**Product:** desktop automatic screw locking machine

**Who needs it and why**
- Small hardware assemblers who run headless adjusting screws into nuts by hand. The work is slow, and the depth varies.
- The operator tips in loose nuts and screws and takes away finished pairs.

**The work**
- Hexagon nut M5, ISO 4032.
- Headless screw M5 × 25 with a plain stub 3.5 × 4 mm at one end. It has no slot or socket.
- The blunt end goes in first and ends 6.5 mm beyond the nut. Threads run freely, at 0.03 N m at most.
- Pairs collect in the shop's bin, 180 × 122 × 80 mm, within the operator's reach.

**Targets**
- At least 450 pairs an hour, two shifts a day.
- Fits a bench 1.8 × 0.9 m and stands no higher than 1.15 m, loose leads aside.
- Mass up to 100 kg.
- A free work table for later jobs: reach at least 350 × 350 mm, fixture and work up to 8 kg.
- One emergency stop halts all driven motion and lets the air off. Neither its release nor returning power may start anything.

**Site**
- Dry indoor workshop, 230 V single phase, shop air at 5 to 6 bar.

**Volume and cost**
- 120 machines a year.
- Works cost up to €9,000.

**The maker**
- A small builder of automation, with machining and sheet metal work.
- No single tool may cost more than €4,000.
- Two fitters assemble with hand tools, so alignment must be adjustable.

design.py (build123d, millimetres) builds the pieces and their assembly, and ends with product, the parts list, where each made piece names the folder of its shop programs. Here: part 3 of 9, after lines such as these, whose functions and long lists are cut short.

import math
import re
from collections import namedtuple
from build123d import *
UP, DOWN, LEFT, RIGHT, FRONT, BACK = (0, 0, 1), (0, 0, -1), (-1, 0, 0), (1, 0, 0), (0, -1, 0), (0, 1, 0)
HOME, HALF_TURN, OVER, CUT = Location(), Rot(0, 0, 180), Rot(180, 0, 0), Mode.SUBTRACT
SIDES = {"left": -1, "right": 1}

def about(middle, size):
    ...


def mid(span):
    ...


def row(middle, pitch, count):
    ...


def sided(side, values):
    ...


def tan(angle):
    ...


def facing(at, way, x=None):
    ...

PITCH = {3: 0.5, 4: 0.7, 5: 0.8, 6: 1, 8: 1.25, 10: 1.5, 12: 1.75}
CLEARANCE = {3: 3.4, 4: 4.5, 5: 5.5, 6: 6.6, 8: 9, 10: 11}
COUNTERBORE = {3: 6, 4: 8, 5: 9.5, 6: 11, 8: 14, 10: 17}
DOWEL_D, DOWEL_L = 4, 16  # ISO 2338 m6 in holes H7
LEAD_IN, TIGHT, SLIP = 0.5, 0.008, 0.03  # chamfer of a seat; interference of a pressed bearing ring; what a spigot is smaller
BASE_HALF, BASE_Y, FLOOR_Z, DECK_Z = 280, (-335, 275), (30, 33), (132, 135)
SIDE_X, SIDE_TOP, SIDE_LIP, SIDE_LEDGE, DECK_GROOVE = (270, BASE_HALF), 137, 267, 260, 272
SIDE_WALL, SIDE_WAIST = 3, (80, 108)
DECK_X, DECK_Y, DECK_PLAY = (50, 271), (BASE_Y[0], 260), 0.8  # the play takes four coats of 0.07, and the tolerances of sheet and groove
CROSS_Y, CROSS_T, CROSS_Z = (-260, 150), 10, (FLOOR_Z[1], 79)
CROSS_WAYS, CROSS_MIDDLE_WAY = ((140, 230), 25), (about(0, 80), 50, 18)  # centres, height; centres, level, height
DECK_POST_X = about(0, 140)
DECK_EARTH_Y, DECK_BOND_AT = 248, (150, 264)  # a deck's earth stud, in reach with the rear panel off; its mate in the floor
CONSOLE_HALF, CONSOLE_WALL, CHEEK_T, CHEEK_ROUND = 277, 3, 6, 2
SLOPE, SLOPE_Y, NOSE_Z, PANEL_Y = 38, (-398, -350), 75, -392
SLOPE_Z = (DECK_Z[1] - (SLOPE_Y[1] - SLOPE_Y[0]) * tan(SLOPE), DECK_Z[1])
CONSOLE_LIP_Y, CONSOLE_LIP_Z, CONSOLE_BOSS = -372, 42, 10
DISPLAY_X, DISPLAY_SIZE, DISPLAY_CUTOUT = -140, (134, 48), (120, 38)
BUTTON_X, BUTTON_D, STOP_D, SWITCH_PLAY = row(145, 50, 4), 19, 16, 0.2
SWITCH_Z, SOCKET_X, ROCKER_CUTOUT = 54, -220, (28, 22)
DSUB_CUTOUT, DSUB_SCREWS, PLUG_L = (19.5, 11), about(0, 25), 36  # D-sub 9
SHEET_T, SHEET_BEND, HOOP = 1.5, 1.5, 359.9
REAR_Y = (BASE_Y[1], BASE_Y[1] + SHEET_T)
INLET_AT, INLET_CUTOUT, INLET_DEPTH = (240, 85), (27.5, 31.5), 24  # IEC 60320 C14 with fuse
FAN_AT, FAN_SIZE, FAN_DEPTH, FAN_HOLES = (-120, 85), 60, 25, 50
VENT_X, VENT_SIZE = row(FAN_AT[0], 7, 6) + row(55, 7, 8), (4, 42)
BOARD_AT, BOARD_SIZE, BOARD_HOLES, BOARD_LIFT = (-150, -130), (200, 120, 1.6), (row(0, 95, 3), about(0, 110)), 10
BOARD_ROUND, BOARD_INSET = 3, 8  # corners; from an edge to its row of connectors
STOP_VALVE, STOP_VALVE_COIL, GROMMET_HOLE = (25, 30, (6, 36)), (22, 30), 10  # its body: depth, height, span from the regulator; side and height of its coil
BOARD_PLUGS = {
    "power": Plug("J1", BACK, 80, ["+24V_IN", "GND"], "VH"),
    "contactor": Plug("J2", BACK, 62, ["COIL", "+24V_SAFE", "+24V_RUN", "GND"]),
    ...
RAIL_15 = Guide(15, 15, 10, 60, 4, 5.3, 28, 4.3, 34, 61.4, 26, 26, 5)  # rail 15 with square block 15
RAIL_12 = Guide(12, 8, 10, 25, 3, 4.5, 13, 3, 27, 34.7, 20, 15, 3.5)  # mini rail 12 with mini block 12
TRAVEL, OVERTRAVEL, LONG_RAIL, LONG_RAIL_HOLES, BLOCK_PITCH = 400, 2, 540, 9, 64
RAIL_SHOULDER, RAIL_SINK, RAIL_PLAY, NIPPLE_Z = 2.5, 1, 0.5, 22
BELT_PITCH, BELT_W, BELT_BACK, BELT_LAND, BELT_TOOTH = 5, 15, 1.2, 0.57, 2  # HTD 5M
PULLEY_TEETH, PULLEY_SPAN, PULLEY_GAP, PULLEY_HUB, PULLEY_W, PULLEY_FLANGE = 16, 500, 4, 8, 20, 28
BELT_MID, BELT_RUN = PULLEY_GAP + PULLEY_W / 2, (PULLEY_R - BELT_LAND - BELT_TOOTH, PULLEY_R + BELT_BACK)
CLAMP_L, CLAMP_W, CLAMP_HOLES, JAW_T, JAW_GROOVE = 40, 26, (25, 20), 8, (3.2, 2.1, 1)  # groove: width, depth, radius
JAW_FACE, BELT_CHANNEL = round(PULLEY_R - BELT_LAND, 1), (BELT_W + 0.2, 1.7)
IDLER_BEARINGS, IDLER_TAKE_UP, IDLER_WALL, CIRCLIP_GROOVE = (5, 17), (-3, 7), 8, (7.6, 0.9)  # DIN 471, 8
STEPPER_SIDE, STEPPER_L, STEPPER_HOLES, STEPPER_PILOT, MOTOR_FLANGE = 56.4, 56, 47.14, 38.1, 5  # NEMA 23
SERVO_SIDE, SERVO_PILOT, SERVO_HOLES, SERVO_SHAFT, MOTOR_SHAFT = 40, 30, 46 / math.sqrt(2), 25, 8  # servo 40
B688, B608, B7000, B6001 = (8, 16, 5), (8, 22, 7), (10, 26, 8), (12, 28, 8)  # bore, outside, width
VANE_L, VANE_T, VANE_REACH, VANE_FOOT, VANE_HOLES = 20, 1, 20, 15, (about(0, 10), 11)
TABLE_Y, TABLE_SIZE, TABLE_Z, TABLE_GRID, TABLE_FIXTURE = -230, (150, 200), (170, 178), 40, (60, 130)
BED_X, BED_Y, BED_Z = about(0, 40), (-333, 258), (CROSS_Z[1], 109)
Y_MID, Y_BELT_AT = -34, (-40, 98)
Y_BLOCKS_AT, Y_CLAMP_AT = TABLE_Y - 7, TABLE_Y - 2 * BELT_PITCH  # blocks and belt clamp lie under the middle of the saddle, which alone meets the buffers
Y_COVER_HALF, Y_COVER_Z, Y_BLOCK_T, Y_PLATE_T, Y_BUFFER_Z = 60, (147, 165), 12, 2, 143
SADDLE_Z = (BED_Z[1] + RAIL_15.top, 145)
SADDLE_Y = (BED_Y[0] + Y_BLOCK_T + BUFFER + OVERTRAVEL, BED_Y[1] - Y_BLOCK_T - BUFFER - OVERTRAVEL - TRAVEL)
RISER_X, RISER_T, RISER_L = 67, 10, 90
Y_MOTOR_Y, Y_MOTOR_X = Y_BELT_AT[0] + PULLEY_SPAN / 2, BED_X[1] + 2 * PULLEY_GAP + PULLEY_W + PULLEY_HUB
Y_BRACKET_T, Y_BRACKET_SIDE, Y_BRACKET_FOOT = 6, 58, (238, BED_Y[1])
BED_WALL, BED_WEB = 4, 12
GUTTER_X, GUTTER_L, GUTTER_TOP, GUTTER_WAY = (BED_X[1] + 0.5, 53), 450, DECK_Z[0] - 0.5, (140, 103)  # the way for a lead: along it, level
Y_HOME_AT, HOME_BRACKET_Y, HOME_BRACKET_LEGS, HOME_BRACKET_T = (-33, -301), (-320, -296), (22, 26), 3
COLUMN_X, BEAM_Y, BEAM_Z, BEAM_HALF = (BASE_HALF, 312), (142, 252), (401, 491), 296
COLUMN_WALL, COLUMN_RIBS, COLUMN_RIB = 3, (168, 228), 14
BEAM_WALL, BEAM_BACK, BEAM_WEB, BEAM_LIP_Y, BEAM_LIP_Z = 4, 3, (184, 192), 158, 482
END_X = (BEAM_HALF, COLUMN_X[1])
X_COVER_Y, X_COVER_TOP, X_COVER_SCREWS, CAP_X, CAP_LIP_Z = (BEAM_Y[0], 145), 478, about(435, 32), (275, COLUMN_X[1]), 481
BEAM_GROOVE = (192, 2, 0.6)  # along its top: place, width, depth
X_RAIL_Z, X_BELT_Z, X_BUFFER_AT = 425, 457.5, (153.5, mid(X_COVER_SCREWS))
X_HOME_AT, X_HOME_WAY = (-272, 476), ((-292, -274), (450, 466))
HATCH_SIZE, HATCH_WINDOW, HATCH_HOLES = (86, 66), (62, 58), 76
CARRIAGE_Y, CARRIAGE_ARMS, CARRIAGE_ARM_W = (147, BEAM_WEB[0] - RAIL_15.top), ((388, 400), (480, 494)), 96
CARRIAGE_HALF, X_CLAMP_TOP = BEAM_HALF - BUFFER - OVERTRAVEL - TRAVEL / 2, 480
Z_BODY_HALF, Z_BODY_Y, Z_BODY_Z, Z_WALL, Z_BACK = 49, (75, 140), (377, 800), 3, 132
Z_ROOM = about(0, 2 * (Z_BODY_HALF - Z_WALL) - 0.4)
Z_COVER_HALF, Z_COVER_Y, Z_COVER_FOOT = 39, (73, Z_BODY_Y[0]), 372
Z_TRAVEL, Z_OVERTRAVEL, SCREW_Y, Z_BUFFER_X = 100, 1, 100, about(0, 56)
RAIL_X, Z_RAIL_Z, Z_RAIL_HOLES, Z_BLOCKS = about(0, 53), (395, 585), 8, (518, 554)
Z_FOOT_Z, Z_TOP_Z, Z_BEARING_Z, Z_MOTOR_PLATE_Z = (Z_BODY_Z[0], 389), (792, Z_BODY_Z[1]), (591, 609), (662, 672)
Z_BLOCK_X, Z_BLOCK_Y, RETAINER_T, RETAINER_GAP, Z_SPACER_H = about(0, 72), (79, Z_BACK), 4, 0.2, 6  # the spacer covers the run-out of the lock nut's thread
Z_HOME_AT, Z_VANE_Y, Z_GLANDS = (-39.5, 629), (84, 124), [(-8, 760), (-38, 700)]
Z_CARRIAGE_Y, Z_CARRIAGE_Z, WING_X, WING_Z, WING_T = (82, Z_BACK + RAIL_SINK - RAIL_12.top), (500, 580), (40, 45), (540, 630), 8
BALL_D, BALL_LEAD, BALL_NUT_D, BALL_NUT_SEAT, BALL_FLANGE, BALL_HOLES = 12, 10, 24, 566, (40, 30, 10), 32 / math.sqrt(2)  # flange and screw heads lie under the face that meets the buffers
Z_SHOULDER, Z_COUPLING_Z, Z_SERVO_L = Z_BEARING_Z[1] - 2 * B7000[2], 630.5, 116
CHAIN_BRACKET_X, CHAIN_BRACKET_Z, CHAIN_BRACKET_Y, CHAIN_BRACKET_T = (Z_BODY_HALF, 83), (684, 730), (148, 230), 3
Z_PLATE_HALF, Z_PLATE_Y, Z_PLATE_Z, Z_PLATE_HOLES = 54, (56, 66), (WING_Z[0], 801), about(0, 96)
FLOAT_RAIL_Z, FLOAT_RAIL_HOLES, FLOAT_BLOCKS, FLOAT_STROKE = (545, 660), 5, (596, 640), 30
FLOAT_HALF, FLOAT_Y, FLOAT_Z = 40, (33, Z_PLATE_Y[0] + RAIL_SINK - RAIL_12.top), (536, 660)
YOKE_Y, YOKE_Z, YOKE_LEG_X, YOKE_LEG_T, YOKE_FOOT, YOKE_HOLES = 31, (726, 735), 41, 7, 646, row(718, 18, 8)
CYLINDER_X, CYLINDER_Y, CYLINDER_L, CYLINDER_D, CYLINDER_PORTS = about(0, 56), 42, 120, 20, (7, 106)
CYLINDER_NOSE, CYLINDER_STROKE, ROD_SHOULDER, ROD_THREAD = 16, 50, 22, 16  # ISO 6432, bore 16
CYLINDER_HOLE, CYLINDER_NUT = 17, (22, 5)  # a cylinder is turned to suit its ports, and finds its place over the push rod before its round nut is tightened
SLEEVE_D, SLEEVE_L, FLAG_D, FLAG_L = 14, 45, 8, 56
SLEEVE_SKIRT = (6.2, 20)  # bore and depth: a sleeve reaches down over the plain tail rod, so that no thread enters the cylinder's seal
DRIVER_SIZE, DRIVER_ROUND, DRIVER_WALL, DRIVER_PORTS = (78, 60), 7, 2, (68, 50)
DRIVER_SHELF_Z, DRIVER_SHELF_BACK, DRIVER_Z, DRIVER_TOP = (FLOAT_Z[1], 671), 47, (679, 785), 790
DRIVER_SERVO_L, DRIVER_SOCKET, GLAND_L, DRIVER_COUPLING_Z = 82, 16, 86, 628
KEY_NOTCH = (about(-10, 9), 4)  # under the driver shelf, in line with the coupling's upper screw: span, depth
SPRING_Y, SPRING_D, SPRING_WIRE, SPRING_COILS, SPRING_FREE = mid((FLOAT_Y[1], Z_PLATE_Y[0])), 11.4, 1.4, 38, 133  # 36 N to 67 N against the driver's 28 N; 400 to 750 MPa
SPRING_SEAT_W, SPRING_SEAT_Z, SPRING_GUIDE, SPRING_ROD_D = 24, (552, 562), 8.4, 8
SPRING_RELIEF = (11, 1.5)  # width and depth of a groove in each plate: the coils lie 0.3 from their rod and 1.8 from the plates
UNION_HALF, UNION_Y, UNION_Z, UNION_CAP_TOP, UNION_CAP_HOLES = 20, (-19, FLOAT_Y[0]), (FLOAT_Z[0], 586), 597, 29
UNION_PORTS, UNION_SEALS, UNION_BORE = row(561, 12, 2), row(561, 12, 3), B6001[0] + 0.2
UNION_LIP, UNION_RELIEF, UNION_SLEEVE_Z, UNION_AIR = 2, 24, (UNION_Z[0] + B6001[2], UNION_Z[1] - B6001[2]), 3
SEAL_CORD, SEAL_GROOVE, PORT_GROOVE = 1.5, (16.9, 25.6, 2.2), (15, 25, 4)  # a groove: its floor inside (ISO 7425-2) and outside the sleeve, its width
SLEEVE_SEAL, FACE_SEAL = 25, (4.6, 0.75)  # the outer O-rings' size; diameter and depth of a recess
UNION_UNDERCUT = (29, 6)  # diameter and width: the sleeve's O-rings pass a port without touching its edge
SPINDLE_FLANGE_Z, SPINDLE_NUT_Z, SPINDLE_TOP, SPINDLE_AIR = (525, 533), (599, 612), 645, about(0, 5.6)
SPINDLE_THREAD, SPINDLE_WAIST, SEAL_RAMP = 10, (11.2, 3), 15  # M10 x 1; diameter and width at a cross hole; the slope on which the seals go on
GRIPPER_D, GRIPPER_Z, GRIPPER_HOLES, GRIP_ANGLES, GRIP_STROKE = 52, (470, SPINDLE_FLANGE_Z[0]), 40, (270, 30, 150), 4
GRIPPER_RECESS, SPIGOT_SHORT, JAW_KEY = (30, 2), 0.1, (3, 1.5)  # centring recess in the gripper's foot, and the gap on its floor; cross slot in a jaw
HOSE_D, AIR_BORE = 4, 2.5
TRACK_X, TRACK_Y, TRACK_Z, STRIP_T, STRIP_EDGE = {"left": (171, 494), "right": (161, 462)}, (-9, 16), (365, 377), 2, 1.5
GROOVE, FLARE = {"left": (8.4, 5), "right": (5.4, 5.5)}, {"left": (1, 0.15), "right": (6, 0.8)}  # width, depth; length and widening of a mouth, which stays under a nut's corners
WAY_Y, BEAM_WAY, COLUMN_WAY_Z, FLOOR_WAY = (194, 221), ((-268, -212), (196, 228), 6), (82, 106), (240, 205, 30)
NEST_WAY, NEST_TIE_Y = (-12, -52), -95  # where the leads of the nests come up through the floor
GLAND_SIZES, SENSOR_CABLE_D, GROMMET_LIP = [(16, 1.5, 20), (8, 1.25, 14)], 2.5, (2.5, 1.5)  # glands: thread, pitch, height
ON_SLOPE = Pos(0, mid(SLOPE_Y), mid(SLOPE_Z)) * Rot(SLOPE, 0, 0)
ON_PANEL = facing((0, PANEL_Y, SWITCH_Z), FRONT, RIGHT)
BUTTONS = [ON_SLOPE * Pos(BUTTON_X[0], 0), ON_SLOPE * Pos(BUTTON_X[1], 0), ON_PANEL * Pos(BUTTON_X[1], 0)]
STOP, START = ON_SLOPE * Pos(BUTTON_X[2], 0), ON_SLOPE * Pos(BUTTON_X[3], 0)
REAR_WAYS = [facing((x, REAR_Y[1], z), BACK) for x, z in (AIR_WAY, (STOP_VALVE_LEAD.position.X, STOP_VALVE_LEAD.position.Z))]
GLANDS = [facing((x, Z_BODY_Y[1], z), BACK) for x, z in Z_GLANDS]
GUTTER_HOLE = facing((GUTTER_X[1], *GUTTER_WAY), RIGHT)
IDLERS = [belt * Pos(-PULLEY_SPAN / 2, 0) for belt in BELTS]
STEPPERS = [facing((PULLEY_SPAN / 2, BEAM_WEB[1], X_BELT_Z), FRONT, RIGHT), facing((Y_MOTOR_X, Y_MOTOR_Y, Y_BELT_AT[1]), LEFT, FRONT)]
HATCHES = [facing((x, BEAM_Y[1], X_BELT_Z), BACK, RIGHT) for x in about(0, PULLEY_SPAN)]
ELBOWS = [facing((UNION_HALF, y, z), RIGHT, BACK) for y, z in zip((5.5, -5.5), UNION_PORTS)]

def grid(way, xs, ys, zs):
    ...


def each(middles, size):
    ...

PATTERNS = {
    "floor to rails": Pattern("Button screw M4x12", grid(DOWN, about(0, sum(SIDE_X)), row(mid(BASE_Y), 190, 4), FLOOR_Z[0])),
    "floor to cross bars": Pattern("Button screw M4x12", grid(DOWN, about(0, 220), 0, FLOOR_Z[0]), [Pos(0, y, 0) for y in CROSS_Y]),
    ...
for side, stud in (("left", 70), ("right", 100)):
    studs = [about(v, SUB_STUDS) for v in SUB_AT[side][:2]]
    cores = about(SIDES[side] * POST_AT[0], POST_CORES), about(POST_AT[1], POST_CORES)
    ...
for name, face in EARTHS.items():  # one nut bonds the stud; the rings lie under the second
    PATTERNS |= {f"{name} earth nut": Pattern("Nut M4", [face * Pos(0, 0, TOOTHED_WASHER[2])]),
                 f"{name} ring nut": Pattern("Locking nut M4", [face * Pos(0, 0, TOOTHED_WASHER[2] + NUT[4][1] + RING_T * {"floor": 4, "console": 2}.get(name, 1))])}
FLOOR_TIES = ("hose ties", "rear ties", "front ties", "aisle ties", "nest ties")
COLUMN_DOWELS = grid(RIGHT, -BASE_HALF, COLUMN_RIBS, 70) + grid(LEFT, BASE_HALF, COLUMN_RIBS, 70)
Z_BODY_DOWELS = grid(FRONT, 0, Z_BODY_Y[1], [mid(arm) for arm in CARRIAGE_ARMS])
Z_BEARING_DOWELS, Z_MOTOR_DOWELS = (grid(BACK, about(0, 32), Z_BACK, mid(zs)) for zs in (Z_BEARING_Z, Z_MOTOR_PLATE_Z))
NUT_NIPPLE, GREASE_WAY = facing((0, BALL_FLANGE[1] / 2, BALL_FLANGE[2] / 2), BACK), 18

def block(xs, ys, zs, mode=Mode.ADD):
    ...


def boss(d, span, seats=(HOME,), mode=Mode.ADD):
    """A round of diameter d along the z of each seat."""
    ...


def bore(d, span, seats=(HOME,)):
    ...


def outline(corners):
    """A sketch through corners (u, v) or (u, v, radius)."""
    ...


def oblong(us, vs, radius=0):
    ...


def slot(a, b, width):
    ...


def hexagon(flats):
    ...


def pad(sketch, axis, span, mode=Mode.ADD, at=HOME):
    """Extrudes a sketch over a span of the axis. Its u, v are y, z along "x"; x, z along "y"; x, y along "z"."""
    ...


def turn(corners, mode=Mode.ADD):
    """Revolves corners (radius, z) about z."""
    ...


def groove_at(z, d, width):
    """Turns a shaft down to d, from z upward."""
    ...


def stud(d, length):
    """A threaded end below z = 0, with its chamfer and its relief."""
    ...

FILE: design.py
def flare(x, inward, side):
    """Widens the mouth at x of a groove along y = 0."""
    (width, depth), (length, more) = GROOVE[side], FLARE[side]
    half = [(x, width / 2 + more), (x + inward * length, width / 2)]
    pad(outline(half + [(u, -v) for u, v in half[::-1]]), "z", (TRACK_Z[1] - depth, TRACK_Z[1]), CUT)


def wind(section, coil, mode=Mode.ADD):
    """Sweeps a section, drawn about its middle, upward along a coil."""
    path = Edge.make_helix(coil.rise * 360 / abs(coil.sweep), coil.rise, coil.r, center=(0, 0, coil.z), lefthand=coil.sweep < 0)
    steps, start = math.ceil(abs(coil.sweep) / 90), Rot(0, 0, coil.start)
    path = Wire([path.trim(k / steps, (k + 1) / steps) for k in range(steps)])
    sweep(start * (Plane.XZ * Pos(coil.r, coil.z) * section), start * path, is_frenet=True, mode=mode)


def screw_size(piece):
    return [int(v) for v in re.search(r"M(\d+)x(\d+)", piece).groups()]


def seats_of(name, everywhere=False):
    pattern = PATTERNS[name]
    return [unit * seat for unit in pattern.units for seat in pattern.seats] if everywhere else pattern.seats


def drilled(*names, everywhere=False):
    """Clearance holes of the patterns, with counterbores or countersinks. everywhere: at all the units that use them."""
    for name in names:
        pattern, seats = PATTERNS[name], seats_of(name, everywhere)
        d, length = screw_size(pattern.piece)
        bore(CLEARANCE[d], (-length, 0), seats)
        if pattern.sink:
            bore(COUNTERBORE[d], (0, pattern.sink), seats)
        if pattern.piece.startswith("Countersunk"):
            with Locations(*seats):
                Cone(d / 2, 1.12 * d, 0.62 * d, align=(Align.CENTER, Align.CENTER, Align.MAX), mode=CUT)


def thread(d, depth, seats):
    """Tapped 1.5 pitches past depth, and drilled 3 pitches further."""
    bore(d, (-depth - 1.5 * PITCH[d], 0), seats)
    bore(round(d - PITCH[d], 1), (-depth - 4.5 * PITCH[d], 0), seats)


def tapped(*names, everywhere=False, through=0):
    """Tapped holes of the patterns. through: how much further the tap runs, to leave a thin wall."""
    for name in names:
        d, length = screw_size(PATTERNS[name].piece)
        if through:
            bore(d, (-length - through, 0), seats_of(name, everywhere))
        else:
            thread(d, length, seats_of(name, everywhere))


def fitted(d, depth, mouth):
    """A bore H7 with a lead-in; the z of its mouth points out of the work."""
    bore(d, (-depth, 0), [mouth])
    with Locations(mouth):
        Cone(d / 2, d / 2 + LEAD_IN, LEAD_IN, align=(Align.CENTER, Align.CENTER, Align.MAX), mode=CUT)


def dowelled(seats):
    bore(DOWEL_D, about(0, DOWEL_L + 4), seats)


def rail_seats(y, zs):
    """Beds for two upright mini rails: the left rail lies against its inner flank, the right one is set to it."""
    for x in (RAIL_X[0] - RAIL_PLAY / 2, RAIL_X[1]):
        pad(oblong(about(x, RAIL_12.width + RAIL_PLAY), zs, 4.5), "y", (y, y + RAIL_SINK), CUT)


def plug_place(name):
    """The middle of a connector on the controller board."""
    (u, v, _), along = BOARD_PLUGS[name].edge, BOARD_PLUGS[name].along
    return u * (BOARD_SIZE[0] / 2 - BOARD_INSET) or along, v * (BOARD_SIZE[1] / 2 - BOARD_INSET) or along


def mirrored(piece):
    with BuildPart() as part:
        add(piece)
        mirror(about=Plane.YZ, mode=Mode.REPLACE)
    return part.part

# ---- Base
def make_floor_plate():
    with BuildPart() as part:
        block(about(0, 2 * BASE_HALF), (PANEL_Y, BASE_Y[1]), FLOOR_Z)
        drilled("floor to rails", "floor to cross bars", "floor to console", "feet", "supply", "valves", "standoffs", "din rail", "floor earth", "left floor earth", "right floor earth", "console earth", everywhere=True)
        tapped("drives", "duct", "float regulator", *FLOOR_TIES, everywhere=True, through=1)
        bore(FLOOR_WAY[2], FLOOR_Z, [Pos(*FLOOR_WAY[:2]), Pos(*NEST_WAY)])
    return part.part


def side_rail_section():
    (inner, outer), lip, ledge = SIDE_X, DECK_Z[1] + DECK_PLAY, DECK_Z[0] - 4
    return outline([(inner, FLOOR_Z[1]), (outer, FLOOR_Z[1]), (outer, SIDE_TOP, 3), (SIDE_LIP, SIDE_TOP, 0.5), (SIDE_LIP, lip, 0.5), (DECK_GROOVE, lip),
                    (DECK_GROOVE, DECK_Z[0]), (SIDE_LEDGE, DECK_Z[0], 1), (SIDE_LEDGE, ledge, 1), (inner, ledge, 2),
                    (inner, SIDE_WAIST[1], 1), (outer - SIDE_WALL, SIDE_WAIST[1], 4), (outer - SIDE_WALL, SIDE_WAIST[0], 4), (inner, SIDE_WAIST[0], 1)])


def make_right_side_rail():
    with BuildPart() as part:
        pad(side_rail_section(), "y", BASE_Y)
        pad(oblong(WAY_Y, COLUMN_WAY_Z, 6), "x", SIDE_X, CUT)
        drilled("cross bars", "columns", "bridge earth", everywhere=True)
        tapped("floor to rails", "rear panel", "right wall ties")
        dowelled(COLUMN_DOWELS)
    return part.part


def make_left_side_rail():
    return mirrored(make_right_side_rail())


def make_cross_bar():
    with BuildPart() as part:
        block(about(0, 2 * SIDE_X[0]), about(0, CROSS_T), CROSS_Z)
        for side in SIDES:  # ways for cables and cooling air
            pad(slot(*((x, mid(CROSS_Z)) for x in sided(side, CROSS_WAYS[0])), CROSS_WAYS[1]), "y", about(0, CROSS_T), CUT)
        pad(slot(*((x, CROSS_MIDDLE_WAY[1]) for x in CROSS_MIDDLE_WAY[0]), CROSS_MIDDLE_WAY[2]), "y", about(0, CROSS_T), CUT)
        tapped("cross bars", "floor to cross bars", "bed", "cross ties")
        thread(4, 8, grid(UP, DECK_POST_X, 0, CROSS_Z[1]))
        thread(3, 5, grid(UP, about(0, sum(GUTTER_X)), 0, CROSS_Z[1]))
    return part.part


def console_face():
    """The console's outside, from the deck down to the floor plate."""
    return [(BASE_Y[0], SLOPE_Z[1]), (SLOPE_Y[1], SLOPE_Z[1], 6), (SLOPE_Y[0], SLOPE_Z[0], 8), (SLOPE_Y[0], NOSE_Z, 3), (PANEL_Y, NOSE_Z), (PANEL_Y, FLOOR_Z[1])]


def console_section():
    t, nose, back = CONSOLE_WALL, SLOPE_Y[0] + CONSOLE_WALL, BASE_Y[0] - CONSOLE_BOSS
    inside = [(CONSOLE_LIP_Y, FLOOR_Z[1]), (CONSOLE_LIP_Y, CONSOLE_LIP_Z), (PANEL_Y + t, CONSOLE_LIP_Z), (PANEL_Y + t, NOSE_Z + 1), (nose + CONSOLE_BOSS, NOSE_Z + 1),
              (nose + CONSOLE_BOSS, NOSE_Z + 1 + CONSOLE_BOSS), (nose, NOSE_Z + 1 + CONSOLE_BOSS), (nose, SLOPE_Z[0] - t * tan(45 - SLOPE / 2), 5),
              (SLOPE_Y[1] + t * tan(SLOPE / 2), SLOPE_Z[1] - t, 3), (back, SLOPE_Z[1] - t), (back, SLOPE_Z[1] - 1 - CONSOLE_BOSS), (BASE_Y[0], SLOPE_Z[1] - 1 - CONSOLE_BOSS)]
    return outline(console_face() + inside)


def make_console():
    t = CONSOLE_WALL
    with BuildPart() as part:
        pad(console_section(), "x", about(0, 2 * CONSOLE_HALF))
        for at, x, (w, h) in ((ON_SLOPE, DISPLAY_X, DISPLAY_CUTOUT), (ON_PANEL, BUTTON_X[3], ROCKER_CUTOUT), (ON_PANEL, SOCKET_X, DSUB_CUTOUT)):
            pad(oblong(about(x, w), about(0, h), 1.5), "z", (-t, 0), CUT, at)
        bore(BUTTON_D + SWITCH_PLAY, (-t, 0), [*BUTTONS, START])
        bore(STOP_D + SWITCH_PLAY, (-t, 0), [STOP])
        bore(3, (-t, 0), [ON_PANEL * Pos(SOCKET_X + x, 0) for x in DSUB_SCREWS])  # M3
        drilled("console earth")
        tapped("cheeks")
        tapped("floor to console", through=1)
    return part.part


def make_right_cheek():
    with BuildPart() as part:
        pad(outline([*console_face()[:4], (BASE_Y[0], NOSE_Z)]), "x", (CONSOLE_HALF, CONSOLE_HALF + CHEEK_T))
        fillet(part.faces().sort_by(Axis.X)[-1].edges().filter_by(lambda edge: edge.center().Y < BASE_Y[0] - 1), CHEEK_ROUND)
        block((CONSOLE_HALF, BASE_HALF), (PANEL_Y, BASE_Y[0]), (FLOOR_Z[1], NOSE_Z))
        drilled("cheeks")
    return part.part


def make_left_cheek():
    return mirrored(make_right_cheek())


def make_deck():
    with BuildPart() as part:
        pad(oblong(about(0, DECK_X[1] - DECK_X[0]), DECK_Y, 2), "z", DECK_Z)
        bore(CLEARANCE[4], DECK_Z, [Pos(0, DECK_EARTH_Y)])  # masked round the earth stud
    return part.part


def make_rear_panel():
    top, r = DECK_Z[1], SHEET_BEND
    section = [(REAR_Y[0], FLOOR_Z[0]), (REAR_Y[1], FLOOR_Z[0]), (REAR_Y[1], top, r + SHEET_T), (DECK_Y[1], top), (DECK_Y[1], top - SHEET_T), (REAR_Y[0], top - SHEET_T, r)]
    with BuildPart() as part:
        pad(outline(section), "x", about(0, 2 * SIDE_LIP - 1))
        block(about(0, 2 * BASE_HALF), REAR_Y, (FLOOR_Z[0], top - 6))
        pad(oblong(*map(about, INLET_AT, INLET_CUTOUT)), "y", REAR_Y, CUT)
        for x in VENT_X:
            pad(slot(*((x, z) for z in about(FAN_AT[1], VENT_SIZE[1])), VENT_SIZE[0]), "y", REAR_Y, CUT)
        bore(GROMMET_HOLE, (-SHEET_T, 0), REAR_WAYS)
        drilled("rear panel", "fan", "regulator", "rear panel earth")
    return part.part


def make_controller_board():
    with BuildPart() as part:
        pad(oblong(about(0, BOARD_SIZE[0]), about(0, BOARD_SIZE[1]), BOARD_ROUND), "z", (0, BOARD_SIZE[2]))
        bore(3.2, (0, BOARD_SIZE[2]), grid(UP, *BOARD_HOLES, 0))
    return part.part


# ---- Y axis
def idler_slot(at):
    """The idler's pin slides in it: outward to tighten the belt, and inward until the belt passes over the flanges."""
    pad(slot(*((x, 0) for x in IDLER_TAKE_UP), CLEARANCE[5]), "z", (-IDLER_WALL, 0), CUT, at)


def make_y_bed():
    with BuildPart() as part:
        block(BED_X, BED_Y, BED_Z)
        block((BED_X[0], -RAIL_15.width / 2), about(Y_MID, LONG_RAIL), (BED_Z[1], BED_Z[1] + RAIL_SHOULDER))  # the rail's datum edge
        pad(oblong((BED_X[0] + BED_WALL, BED_X[1] - BED_WALL), (CROSS_Y[0] + 15, CROSS_Y[1] - 15), 9), "z", (BED_Z[0], BED_Z[1] - BED_WEB), CUT)
        idler_slot(IDLERS[1])
        pad(slot(*((x, 0) for x in IDLER_TAKE_UP), 12), "z", (BED_X[0] - BED_X[1], -IDLER_WALL), CUT, IDLERS[1])
        drilled("bed", everywhere=True)
        tapped("y rail", "y bracket", "y end blocks", "home bracket", "bed ties", everywhere=True)
    return part.part


def make_y_gutter():
    """Shuts the Y axis off from the electrics: what rolls in under the cover stays in it."""
    (inner, outer), foot, t, r = GUTTER_X, CROSS_Z[1], SHEET_T, SHEET_BEND
    with BuildPart() as part:
        pad(outline([(inner, foot), (outer, foot, r + t), (outer, GUTTER_TOP), (outer - t, GUTTER_TOP), (outer - t, foot + t, r), (inner, foot + t)]), "y", about(0, GUTTER_L))
        bore(GROMMET_HOLE, (-t, 0), [GUTTER_HOLE])
        drilled("gutters")
    return part.part


def make_y_motor_bracket():
    with BuildPart() as part:
        block((Y_MOTOR_X - Y_BRACKET_T, Y_MOTOR_X), (Y_MOTOR_Y - Y_BRACKET_SIDE / 2, Y_BRACKET_FOOT[1]), about(Y_BELT_AT[1], Y_BRACKET_SIDE))
        block((BED_X[1], Y_MOTOR_X), Y_BRACKET_FOOT, BED_Z)
        fitted(STEPPER_PILOT, Y_BRACKET_T, STEPPERS[1] * OVER)
        tapped("y motor", through=1)
        drilled("y bracket")
    return part.part


def make_idler_pin():
    groove = IDLER_BEARINGS[1] + B688[2]
    with BuildPart() as part:
        boss(14, (0, PULLEY_GAP - 1))
        boss(10, (0, IDLER_BEARINGS[0]))
        boss(B688[0] - 0.01, (0, groove + 2.5))  # g6
        chamfer(part.edges().sort_by(Axis.Z)[-1], 0.5)
        groove_at(groove, *CIRCLIP_GROOVE)
        thread(5, 8, [facing((0, 0, 0), DOWN)])
    return part.part


def make_belt_clamp_plate():
    """Its grooves take the belt's teeth."""
    (w, depth, r), zs = JAW_GROOVE, about(BELT_MID, CLAMP_W)
    with BuildPart() as part:
        block(about(0, CLAMP_L + BELT_PITCH - w), (JAW_FACE - JAW_T, JAW_FACE), zs)
        for left, right in (about(x, w) for x in row(0, BELT_PITCH, CLAMP_L // BELT_PITCH)):
            pad(outline([(left, JAW_FACE), (left, JAW_FACE - depth, r), (right, JAW_FACE - depth, r), (right, JAW_FACE)]), "z", zs, CUT)
        bore(3, (0, JAW_FACE), grid(BACK, about(0, CLAMP_HOLES[0]), 0, about(BELT_MID, CLAMP_HOLES[1])))  # M3
    return part.part


def make_y_belt_clamp():
    with BuildPart() as part:
        block(about(BED_X[1] + BELT_MID, CLAMP_W), about(Y_CLAMP_AT, CLAMP_L), (Y_BELT_AT[1] + JAW_FACE, SADDLE_Z[0]))
        block(about(BED_X[1] + BELT_MID, BELT_CHANNEL[0]), about(Y_CLAMP_AT, CLAMP_L), about(Y_BELT_AT[1] + JAW_FACE, 2 * BELT_CHANNEL[1]), CUT)
        drilled("y clamp")
    return part.part


def make_saddle():
    with BuildPart() as part:
        pad(oblong(about(0, 2 * RISER_X + RISER_T), SADDLE_Y, 3), "z", SADDLE_Z)
        drilled("saddle", "y clamp", "risers", everywhere=True)
        tapped("y vane", through=3)
    return part.part


def make_home_vane():
    """Its foot lies on z = 0, its blade runs through the home sensor's slot."""
    t = VANE_T
    with BuildPart() as part:
        pad(outline([(VANE_FOOT, 0), (-t / 2, 0, 2 * t), (-t / 2, VANE_REACH), (t / 2, VANE_REACH), (t / 2, t, t), (VANE_FOOT, t)]), "x", about(0, VANE_L))
        bore(CLEARANCE[3], (0, t), grid(UP, *VANE_HOLES, 0))
    return part.part


def make_home_sensor_bracket():
    x, top, t, (reach, drop) = BED_X[0], BED_Z[1], HOME_BRACKET_T, HOME_BRACKET_LEGS
    with BuildPart() as part:
        pad(outline([(x, top - drop), (x, top, 2 * t), (x - reach, top), (x - reach, top - t), (x - t, top - t, t), (x - t, top - drop)]), "y", HOME_BRACKET_Y)
        drilled("home bracket")
        tapped("y home", through=1)
    return part.part


def make_table_riser():
    with BuildPart() as part:
        block(about(0, RISER_T), about(0, RISER_L), (SADDLE_Z[1], TABLE_Z[0]))
        tapped("risers", "table")
    return part.part


def make_table():
    with BuildPart() as part:
        pad(oblong(*map(about, (0, TABLE_Y), TABLE_SIZE), 4), "z", TABLE_Z)
        bore(4, TABLE_Z, grid(UP, row(0, TABLE_GRID, 4), row(TABLE_Y, TABLE_GRID, 5), 0))  # M4
        bore(6, TABLE_Z, grid(UP, *map(about, (0, TABLE_Y), TABLE_FIXTURE), 0))  # M6
        drilled("table", everywhere=True)
    return part.part


def make_y_end_block():
    half, ys, under = Y_COVER_HALF - SHEET_T, (0, Y_BLOCK_T), DECK_Z[0] - 4
    right = [(BED_X[1], BED_Z[1]), (BED_X[1], under, 7), (half, under, 2), (half, Y_COVER_Z[1] - SHEET_T, 2)]
    with BuildPart() as part:
        pad(outline(right + [(-x, *rest) for x, *rest in right[::-1]]), "y", ys)
        for side in SIDES:  # the decks' inner edges slide in here
            block(sided(side, (DECK_X[0] - DECK_PLAY, half)), ys, (DECK_Z[0], DECK_Z[1] + DECK_PLAY), CUT)
        drilled("y end blocks")
        tapped("y cover", "y end plates")
        thread(4, 6, grid(BACK, 0, Y_BLOCK_T, Y_BUFFER_Z))
    return part.part


def make_y_end_plate():
    half, r = Y_COVER_HALF, SHEET_BEND + SHEET_T
    with BuildPart() as part:
        pad(outline([(-half, DECK_Z[1] + DECK_PLAY), (half, DECK_Z[1] + DECK_PLAY), (half, Y_COVER_Z[1], r), (-half, Y_COVER_Z[1], r)]), "y", (-Y_PLATE_T, 0))
        drilled("y end plates")
    return part.part


def make_y_cover():
    (skirt, top), half, t, r = Y_COVER_Z, Y_COVER_HALF, SHEET_T, SHEET_BEND
    section = [(-half, skirt), (-half, top, r + t), (half, top, r + t), (half, skirt), (half - t, skirt), (half - t, top - t, r), (t - half, top - t, r), (t - half, skirt)]
    with BuildPart() as part:
        pad(outline(section), "y", BED_Y)
        drilled("y cover", everywhere=True)
    return part.part


# ---- Bridge and X axis
def column_section():
    walls = [BEAM_Y[0] + COLUMN_WALL, *each(COLUMN_RIBS, COLUMN_RIB), BEAM_Y[1] - COLUMN_WALL]
    return oblong(COLUMN_X, BEAM_Y, 1.5) - [oblong((COLUMN_X[0] + COLUMN_WALL, COLUMN_X[1] - COLUMN_WALL), ys, 3) for ys in zip(walls[::2], walls[1::2])]


def make_right_column():
    with BuildPart() as part:
        pad(column_section(), "z", (FLOOR_Z[0], BEAM_Z[0]))
        pad(oblong(WAY_Y, (COLUMN_WAY_Z[0], DECK_Z[0]), 6), "x", (COLUMN_X[0], mid(COLUMN_X)), CUT)
        tapped("columns", "beam to columns", "bridge earth", "tie to column", everywhere=True)
        dowelled(COLUMN_DOWELS)
    return part.part


def make_left_column():
    return mirrored(make_right_column())


def beam_section(stock=0):
    """stock: what the extrusion has over the rail's bed and its datum edge, to be milled off."""
    (bottom, top), t, back, web, (edge, bed_top) = BEAM_Z, BEAM_WALL, BEAM_Y[1] - BEAM_BACK, BEAM_WEB[0], about(X_RAIL_Z, RAIL_15.width)
    bed, (y, width, depth) = [(web, bed_top), (web - stock, bed_top)] if stock else [], BEAM_GROOVE
    groove = [(y + width / 2, top), (y, top - depth), (y - width / 2, top)]
    section = [(BEAM_LIP_Y, bottom), (BEAM_Y[1], bottom, 1.5), (BEAM_Y[1], top, 1.5), *groove, (BEAM_LIP_Y, top, 3), (BEAM_LIP_Y, BEAM_LIP_Z), (BEAM_LIP_Y + t, BEAM_LIP_Z),
               (BEAM_LIP_Y + t, top - t), (web, top - t, 2), *bed, (web - stock, edge + stock), (web - RAIL_SHOULDER, edge + stock), (web - RAIL_SHOULDER, bottom + t, 2), (BEAM_LIP_Y, bottom + t)]
    hollow = [(BEAM_WEB[1], bottom + t, 2), (back - 9, bottom + t, 2), (back - 9, bottom + 12, 2), (back, bottom + 12, 2), (back, top - t, 0.5), (BEAM_WEB[1], top - t, 1)]
    return outline(section) - outline(hollow)


def make_beam():
    (bottom, top), t = BEAM_Z, BEAM_WALL
    with BuildPart() as part:
        pad(beam_section(), "x", about(0, 2 * BEAM_HALF))
        for hatch in HATCHES:
            pad(oblong(*map(about, (0, 0), HATCH_WINDOW), 3), "z", (-BEAM_BACK, 0), CUT, hatch)
        bore(STEPPER_PILOT, (0, BEAM_WEB[1] - BEAM_WEB[0]), [STEPPERS[0]])
        pad(oblong(*X_HOME_WAY, 5), "y", BEAM_WEB, CUT)
        pad(oblong(*BEAM_WAY), "z", (top - t, top), CUT)
        for side in SIDES:
            pad(oblong(sided(side, (COLUMN_X[0], COLUMN_X[1])), WAY_Y, 5), "z", (bottom, bottom + t), CUT)
        idler_slot(IDLERS[0])
        tapped("x rail", "x motor", "hatches", "foot comb", "x home", everywhere=True, through=3)
        tapped("beam ends")
    return part.part


def make_right_end_block():
    with BuildPart() as part:
        block(END_X, (X_COVER_Y[1], BEAM_Y[1]), BEAM_Z)
        pad(oblong(WAY_Y, (BEAM_Z[0] - 6, BEAM_Z[1] - 15), 6), "x", (END_X[0], END_X[1] - COLUMN_WALL), CUT)
        drilled("beam ends", "beam to columns")
        tapped("x cover", "beam caps")
        thread(4, 6, grid(LEFT, END_X[0], *X_BUFFER_AT))
    return part.part


def make_left_end_block():
    return mirrored(make_right_end_block())


def make_beam_cover():
    with BuildPart() as part:
        block(about(0, 2 * END_X[1]), X_COVER_Y, (BEAM_Z[0], X_COVER_TOP))
        drilled("x cover")
    return part.part


def make_right_beam_cap():
    """Its lip shuts the end of the slot in which the carriage runs."""
    (front, back), seat, t, r = BEAM_Y, BEAM_Z[1], SHEET_T, SHEET_BEND
    with BuildPart() as part:
        pad(outline([(back, seat), (back, seat + t), (front, seat + t, r + t), (front, CAP_LIP_Z), (front + t, CAP_LIP_Z), (front + t, seat, r)]), "x", CAP_X)
        drilled("beam caps")
    return part.part


def make_left_beam_cap():
    return mirrored(make_right_beam_cap())


def make_beam_hatch():
    with BuildPart() as part:
        pad(oblong(*map(about, (0, 0), HATCH_SIZE), 3), "z", (0, SHEET_T))
        drilled("hatches")
    return part.part


def make_x_carriage():
    """Its two arms reach over and under the beam's cover."""
    arm, low, high = CARRIAGE_ARM_W / 2, BEAM_Z[0] + BEAM_WALL, X_COVER_TOP - 8
    right = [(arm, CARRIAGE_ARMS[0][0]), (arm, low, 7), (CARRIAGE_HALF, low, 3), (CARRIAGE_HALF, high, 3), (arm, high, 7), (arm, CARRIAGE_ARMS[1][1])]
    with BuildPart() as part:
        pad(outline(right + [(-x, *rest) for x, *rest in right[::-1]]), "y", (Z_BODY_Y[1], CARRIAGE_Y[1]))
        block(about(0, 2 * CARRIAGE_HALF), (Z_BODY_Y[1], CARRIAGE_Y[0]), (CARRIAGE_ARMS[0][1], CARRIAGE_ARMS[1][0]), CUT)
        drilled("x carriage", "x clamp")
        tapped("z body", "x vane", through=4)
        dowelled(Z_BODY_DOWELS)
    return part.part


def make_x_belt_clamp():
    ys, seat = (CARRIAGE_Y[1], BEAM_WEB[0] - BELT_MID + CLAMP_W / 2), PATTERNS["x jaw"].seats[0].position.Z
    with BuildPart() as part:
        block(about(0, CLAMP_L), ys, (X_BELT_Z + JAW_FACE, seat))
        block(about(0, CLAMP_HOLES[0] - COUNTERBORE[3]), ys, (seat, X_CLAMP_TOP))
        block(about(0, CLAMP_L), about(BEAM_WEB[0] - BELT_MID, BELT_CHANNEL[0]), about(X_BELT_Z + JAW_FACE, 2 * BELT_CHANNEL[1]), CUT)
        drilled("x jaw")
        tapped("x clamp")
    return part.part


def make_chain_bracket():
    (x, tip), (front, back), (foot, top), t = CHAIN_BRACKET_X, CHAIN_BRACKET_Y, CHAIN_BRACKET_Z, CHAIN_BRACKET_T
    bend = foot + 3 * t
    with BuildPart() as part:
        pad(outline([(x, bend), (x, foot, 2 * t), (tip, foot), (tip, foot + t), (x + t, foot + t, t), (x + t, bend)]), "y", CHAIN_BRACKET_Y)
        pad(outline([(Z_BACK - 4, top, 2), (front, top, 2), (front + 20, bend + 6, 4), (back, bend + 6), (back, bend), (Z_BACK - 4, bend, 2)]), "x", (x, x + t))
        tapped("head comb", through=1)
        drilled("chain bracket")
    return part.part


# ---- Z axis
ON_SCREW = [Pos(0, SCREW_Y, 0)]


def z_body_section():
    (front, back), inner = Z_BODY_Y, Z_BODY_HALF - Z_WALL
    right = [(Z_BODY_HALF, back, 1), (Z_BODY_HALF, front, 1), (inner, front, 1), (inner, Z_BACK, 0.5)]
    return outline(right + [(-x, y, r) for x, y, r in right[::-1]])


def make_z_body():
    with BuildPart() as part:
        pad(z_body_section(), "z", Z_BODY_Z)
        rail_seats(Z_BACK, (Z_RAIL_Z[0] - 5, Z_RAIL_Z[1] + 5))
        pad(slot(*((at.position.X, at.position.Z) for at in seats_of("x clamp")), COUNTERBORE[4]), "y", (Z_BACK, Z_BODY_Y[1]), CUT)  # frees the X belt with the head in place
        bore(GREASE_WAY, (0, Z_BODY_Y[1]), [Pos(0, SCREW_Y, BALL_NUT_SEAT) * NUT_NIPPLE])  # the ball nut is greased from behind, with Z at its top
        drilled("z body", "z foot", "z bearing block", "z motor plate", "z top")
        tapped("z rails", "head ties", "z home", through=3)
        tapped("chain bracket")
        dowelled(Z_BODY_DOWELS + Z_BEARING_DOWELS + Z_MOTOR_DOWELS)
        for gland, (d, _, _) in zip(GLANDS, GLAND_SIZES):  # tapped
            bore(d, (Z_BACK - Z_BODY_Y[1], 0), [gland])
    return part.part


def make_z_foot_plate():
    with BuildPart() as part:
        pad(oblong(Z_ROOM, (Z_BODY_Y[0], Z_BACK), 1), "z", Z_FOOT_Z)
        fitted(B608[1], B608[2] + 0.5, Pos(0, SCREW_Y, Z_FOOT_Z[1]))  # bearing 608, free to slide
        bore(16, Z_FOOT_Z, ON_SCREW)
        tapped("z foot", "z cover")
        thread(4, 6, grid(UP, Z_BUFFER_X, SCREW_Y, Z_FOOT_Z[1]))
    return part.part


def make_z_top_plate():
    with BuildPart() as part:
        pad(oblong(Z_ROOM, (Z_BODY_Y[0], Z_BACK), 1), "z", Z_TOP_Z)
        tapped("z top", "z cover")
    return part.part


def make_z_bearing_block():
    """The bearings stand proud of it, so that the retainer clamps their outer rings."""
    top = Z_BEARING_Z[1] - RETAINER_GAP
    with BuildPart() as part:
        block(Z_BLOCK_X, Z_BLOCK_Y, (Z_BEARING_Z[0], top))
        fitted(B7000[1], top - Z_SHOULDER, Pos(0, SCREW_Y, top))  # two bearings 7000
        dowelled(Z_BEARING_DOWELS)
        bore(21, Z_BEARING_Z, ON_SCREW)
        tapped("z bearing block", "retainer")
        thread(4, 6, grid(DOWN, Z_BUFFER_X, SCREW_Y, Z_BEARING_Z[0]))
    return part.part


def make_z_bearing_retainer():
    zs = (Z_BEARING_Z[1], Z_BEARING_Z[1] + RETAINER_T)
    with BuildPart() as part:
        pad(oblong(about(0, 40), about(SCREW_Y, 38), 3), "z", zs)
        bore(21, zs, ON_SCREW)
        drilled("retainer")
    return part.part


def make_z_spacer():
    with BuildPart() as part:
        boss(14, (0, Z_SPACER_H))
        bore(B7000[0] + 0.1, (0, Z_SPACER_H))
        chamfer(part.edges().filter_by(GeomType.CIRCLE).group_by(SortBy.RADIUS)[-1], 0.3)
    return part.part


def make_z_motor_plate():
    with BuildPart() as part:
        block(Z_BLOCK_X, Z_BLOCK_Y, Z_MOTOR_PLATE_Z)
        fitted(SERVO_PILOT, Z_MOTOR_PLATE_Z[1] - Z_MOTOR_PLATE_Z[0], Pos(0, SCREW_Y, Z_MOTOR_PLATE_Z[1]))
        dowelled(Z_MOTOR_DOWELS)
        tapped("z motor plate")
        tapped("z motor", through=3)
    return part.part


def make_z_carriage():
    """Holds the ball nut; its wings pass the cover on both sides."""
    with BuildPart() as part:
        block(about(0, 2 * WING_X[1]), Z_CARRIAGE_Y, Z_CARRIAGE_Z)
        block(about(0, 2 * WING_X[1]), (Z_CARRIAGE_Y[0], SCREW_Y), WING_Z)
        pad(oblong(about(0, 2 * WING_X[0]), (Z_CARRIAGE_Z[1], WING_Z[1] + 10), 6.5), "y", Z_CARRIAGE_Y, CUT)
        for side in SIDES:
            block(sided(side, WING_X), (Z_PLATE_Y[1], SCREW_Y), WING_Z)
            block(sided(side, (WING_X[0], Z_PLATE_HALF)), (Z_PLATE_Y[1], Z_PLATE_Y[1] + WING_T), WING_Z)
        block(about(0, BALL_FLANGE[0] + 2), Z_CARRIAGE_Y, (BALL_NUT_SEAT, Z_CARRIAGE_Z[1]), CUT)
        fitted(BALL_NUT_D, BALL_NUT_SEAT - Z_CARRIAGE_Z[0], Pos(0, SCREW_Y, BALL_NUT_SEAT))
        drilled("z carriage")
        tapped("ball nut")
        tapped("z plate", "z vane", through=1.5)
    return part.part


def make_z_vane():
    with BuildPart() as part:
        pad(oblong(Z_VANE_Y, (WING_Z[1] - VANE_L, WING_Z[1]), 1), "x", (-WING_X[0], VANE_T - WING_X[0]))
        drilled("z vane")
    return part.part


def make_z_cover():
    with BuildPart() as part:
        pad(oblong(about(0, 2 * Z_COVER_HALF), (Z_COVER_FOOT, Z_BODY_Z[1]), 1), "y", Z_COVER_Y)
        drilled("z cover")
    return part.part

def make_z_plate():
    with BuildPart() as part:
        pad(oblong(about(0, 2 * Z_PLATE_HALF), Z_PLATE_Z, 3), "y", Z_PLATE_Y)
        rail_seats(Z_PLATE_Y[0], (Z_PLATE_Z[0] - 10, FLOAT_RAIL_Z[1] + 5))
        pad(slot((0, SPRING_SEAT_Z[1]), (0, DRIVER_SHELF_Z[0]), SPRING_RELIEF[0]), "y", about(Z_PLATE_Y[0], 2 * SPRING_RELIEF[1]), CUT)
        bore(COUNTERBORE[4], (0, Z_PLATE_Y[1]), seats_of("union"))  # for the key
        drilled("z plate", "spring seat")
        tapped("float rails", through=4)
        bore(4, Z_PLATE_Y, grid(BACK, Z_PLATE_HOLES, 0, YOKE_HOLES))  # M4; the yoke is set higher for a longer driver
    return part.part


# ---- Floating driver
def make_cylinder_yoke():
    with BuildPart() as part:
        block(about(0, 2 * YOKE_LEG_X), (YOKE_Y, Z_PLATE_Y[0]), YOKE_Z)
        legs = oblong(about(0, 2 * Z_PLATE_HALF), (YOKE_FOOT, YOKE_Z[1])) - oblong(about(0, 2 * YOKE_LEG_X), (YOKE_FOOT - 10, YOKE_Z[0]), 3.5)
        pad(legs, "y", (Z_PLATE_Y[0] - YOKE_LEG_T, Z_PLATE_Y[0]))
        bore(CYLINDER_HOLE, YOKE_Z, grid(UP, CYLINDER_X, CYLINDER_Y, 0))
        drilled("yoke")
    return part.part


def make_push_rod():
    length = YOKE_Z[1] - ROD_SHOULDER - DRIVER_SHELF_Z[1]
    with BuildPart() as part:
        pad(hexagon(10), "z", (0, length))
        stud(5, 10)
        thread(6, ROD_THREAD, [Pos(0, 0, length)])
    return part.part


def make_stop_sleeve():
    """Screwed on the cylinder's tail rod, it ends the stroke and so sets the screw's depth."""
    with BuildPart() as part:
        boss(SLEEVE_D, (0, SLEEVE_L))
        chamfer(part.edges().filter_by(GeomType.CIRCLE), 1)
        bore(6, (0, SLEEVE_L))  # M6
        bore(SLEEVE_SKIRT[0], (0, SLEEVE_SKIRT[1]))
        bore(4, (-SLEEVE_D / 2, 0), seats_of("sleeve locks"))  # M4
    return part.part


def make_flag_rod():
    with BuildPart() as part:
        boss(FLAG_D, (0, FLAG_L))
        fillet(part.edges().sort_by(Axis.Z)[-1], 3)
        stud(6, 10)
    return part.part


def make_float_plate():
    with BuildPart() as part:
        block(about(0, 2 * FLOAT_HALF + 1), FLOAT_Y, FLOAT_Z)
        for side in SIDES:  # narrower below the blocks
            pad(oblong(sided(side, (UNION_HALF, 2 * FLOAT_HALF)), (FLOAT_Z[0] - 10, FLOAT_BLOCKS[0] - 17), 6.5), "y", FLOAT_Y, CUT)
        block(about(0, SPRING_RELIEF[0]), about(FLOAT_Y[1], 2 * SPRING_RELIEF[1]), FLOAT_Z, CUT)
        drilled("float plate", "union")
        tapped("driver shelf")
    return part.part


def make_spring_seat():
    """On the Z plate; the spring's rod slides through it."""
    with BuildPart() as part:
        block(about(0, SPRING_SEAT_W), (FLOAT_Y[1] + 0.5, Z_PLATE_Y[0]), SPRING_SEAT_Z)
        bore(SPRING_GUIDE, SPRING_SEAT_Z, [Pos(0, SPRING_Y)])
        tapped("spring seat", through=3)
    return part.part


def make_spring_rod():
    """Greased, it guides the spring. Its stud is screwed into the driver shelf from below."""
    length = DRIVER_SHELF_Z[0] - SPRING_SEAT_Z[0] + 10
    with BuildPart() as part:
        boss(SPRING_ROD_D, (0, length))
        chamfer(part.edges().sort_by(Axis.Z)[-1], 1)
        stud(5, 10)
        bore(2.5, about(0, SPRING_ROD_D), grid(RIGHT, 0, 0, length - 5))  # for a tommy bar
    return part.part


def make_balance_spring():
    """Carries the driver's weight, and holds it up without air."""
    zs = (0, DRIVER_SHELF_Z[0] - SPRING_SEAT_Z[1])
    with BuildPart() as part:
        boss(SPRING_D, zs)
        bore(SPRING_D - 2 * SPRING_WIRE, zs)
    return part.part


def driver_outline():
    return oblong(*map(about, (0, 0), DRIVER_SIZE), DRIVER_ROUND)


def make_driver_shelf():
    (w, d), tongue, tip = DRIVER_SIZE, SPRING_SEAT_W / 2, Z_PLATE_Y[0] - 0.5  # the tongue bears on the balance spring
    half = [(w / 2, -d / 2, 3), (w / 2, DRIVER_SHELF_BACK, 3), (tongue, DRIVER_SHELF_BACK, 5), (tongue, tip, 3)]
    with BuildPart() as part:
        pad(outline(half + [(-x, y, r) for x, y, r in half[::-1]]), "z", DRIVER_SHELF_Z)
        bore(34, DRIVER_SHELF_Z)
        block((0, w / 2), KEY_NOTCH[0], about(DRIVER_SHELF_Z[0], 2 * KEY_NOTCH[1]), CUT)
        bore(5, DRIVER_SHELF_Z, [*grid(UP, CYLINDER_X, CYLINDER_Y, 0), Pos(0, SPRING_Y)])  # M5
        drilled("driver shelf", "driver foot")
    return part.part


def make_driver_foot():
    zs = (DRIVER_SHELF_Z[1], DRIVER_Z[0])
    with BuildPart() as part:
        pad(driver_outline(), "z", zs)
        fitted(SERVO_PILOT, zs[1] - zs[0], Pos(0, 0, zs[1]))
        drilled("driver foot")
        tapped("driver motor", through=1)
    return part.part


def driver_housing_section():
    w, d = (size / 2 - DRIVER_WALL for size in DRIVER_SIZE)
    x, y = (pitch / 2 - 4 for pitch in DRIVER_PORTS)
    quarter = [(w, y, 1), (x, y, 3), (x, d, 1)]
    half = quarter + [(-u, v, r) for u, v, r in quarter[::-1]]
    return driver_outline() - outline(half + [(-u, -v, r) for u, v, r in half])


def make_driver_housing():
    with BuildPart() as part:
        pad(driver_housing_section(), "z", DRIVER_Z)
        tapped("driver foot", "driver lid")
    return part.part


def make_driver_lid():
    zs = (DRIVER_Z[1], DRIVER_TOP)
    with BuildPart() as part:
        pad(driver_outline(), "z", zs)
        bore(DRIVER_SOCKET, zs)  # M16 x 1.5
        drilled("driver lid")
    return part.part


def make_union_body():
    """One bore takes both bearings and the sleeve between them; the cap clamps them on its lip."""
    foot, top = UNION_Z[0] - UNION_LIP, UNION_Z[1] - RETAINER_GAP
    with BuildPart() as part:
        block(about(0, 2 * UNION_HALF), UNION_Y, (foot, top))
        bore(UNION_RELIEF, (foot, top))
        fitted(B6001[1], top - UNION_Z[0], Pos(0, 0, top))  # bearings 6001
        bore(UNION_UNDERCUT[0], about(0, UNION_UNDERCUT[1]), grid(UP, 0, 0, UNION_PORTS))
        thread(5, 3.5, ELBOWS)
        bore(5 - PITCH[5], (-UNION_HALF / 2, 0), ELBOWS)
        thread(3, 3, grid(FRONT, 16, UNION_Y[0], (546, 573)))
        tapped("union", "union cap")
    return part.part


def make_union_sleeve():
    """Passes the gripper's air into the spindle, through two ring grooves between three rotary seals."""
    foot, top = UNION_SLEEVE_Z
    with BuildPart() as part:
        boss(B6001[1] - SLIP, UNION_SLEEVE_Z)
        chamfer(part.edges().filter_by(GeomType.CIRCLE), LEAD_IN)
        for mouth in (facing((0, 0, foot), DOWN), facing((0, 0, top), UP)):
            bore(UNION_RELIEF, (-1, 0), [mouth])
            fitted(UNION_BORE, top - foot, mouth * Pos(0, 0, -1))
        for (inside, outside, width), levels in ((SEAL_GROOVE, UNION_SEALS), (PORT_GROOVE, UNION_PORTS)):
            bore(inside, about(0, width), grid(UP, 0, 0, levels))
            for z in levels:
                groove_at(z - width / 2, outside, width)
        bore(UNION_AIR, (0, B6001[1] / 2), grid(RIGHT, 0, 0, UNION_PORTS))
    return part.part


def make_union_cap():
    zs = (UNION_Z[1], UNION_CAP_TOP)
    with BuildPart() as part:
        block(about(0, 2 * UNION_HALF), (UNION_Y[0], -UNION_Y[0]), zs)
        bore(UNION_RELIEF, zs)
        drilled("union cap")
    return part.part


def make_spindle(stock=0):
    """Its land is hardened, and ground from this stock. Thread and cross holes lie below the land, so the seals pass no edge; a spigot centres the gripper."""
    (foot, top), land, crest, (waist, width) = SPINDLE_FLANGE_Z, B6001[0] / 2 + stock, SPINDLE_THREAD / 2, SPINDLE_WAIST
    relief, nose = SPINDLE_NUT_Z[0] - 2, foot - GRIPPER_RECESS[1] + SPIGOT_SHORT
    flank = width / 2 + (land - waist / 2) / tan(SEAL_RAMP)
    waists = [corner for z in UNION_PORTS for corner in ((land, z - flank), (waist / 2, z - width / 2), (waist / 2, z + width / 2), (land, z + flank))]
    with BuildPart() as part:
        boss(GRIPPER_D, SPINDLE_FLANGE_Z)
        chamfer(part.edges().sort_by(Axis.Z)[-1], 1)
        boss(GRIPPER_RECESS[0] - SLIP, (nose, foot))
        chamfer(part.edges().sort_by(Axis.Z)[0], 0.3)
        boss(16, (top, UNION_Z[0]))
        turn([(0, UNION_Z[0]), (land, UNION_Z[0]), *waists, (land, relief - (land - crest) / tan(SEAL_RAMP)), (crest, relief), (crest, SPINDLE_NUT_Z[1]), (0, SPINDLE_NUT_Z[1])])
        chamfer(part.edges().sort_by(Axis.Z)[-1], 0.7)
        groove_at(UNION_Z[0], waist, 1)  # the wheel runs out here
        groove_at(relief, SPINDLE_THREAD - 1.6, 2)
        boss(MOTOR_SHAFT, (SPINDLE_NUT_Z[1], SPINDLE_TOP))
        chamfer(part.edges().sort_by(Axis.Z)[-1], 0.5)
        for x, z, way in zip(SPINDLE_AIR, UNION_PORTS, (LEFT, RIGHT)):  # air to the gripper
            bore(AIR_BORE, (nose, z + 2), [Pos(x, 0, 0)])
            bore(FACE_SEAL[0], (0, FACE_SEAL[1]), [Pos(x, 0, nose - SPIGOT_SHORT)])
            bore(2, (0, B6001[0] / 2), [facing((x, 0, z), way)])
        drilled("gripper")
    return part.part
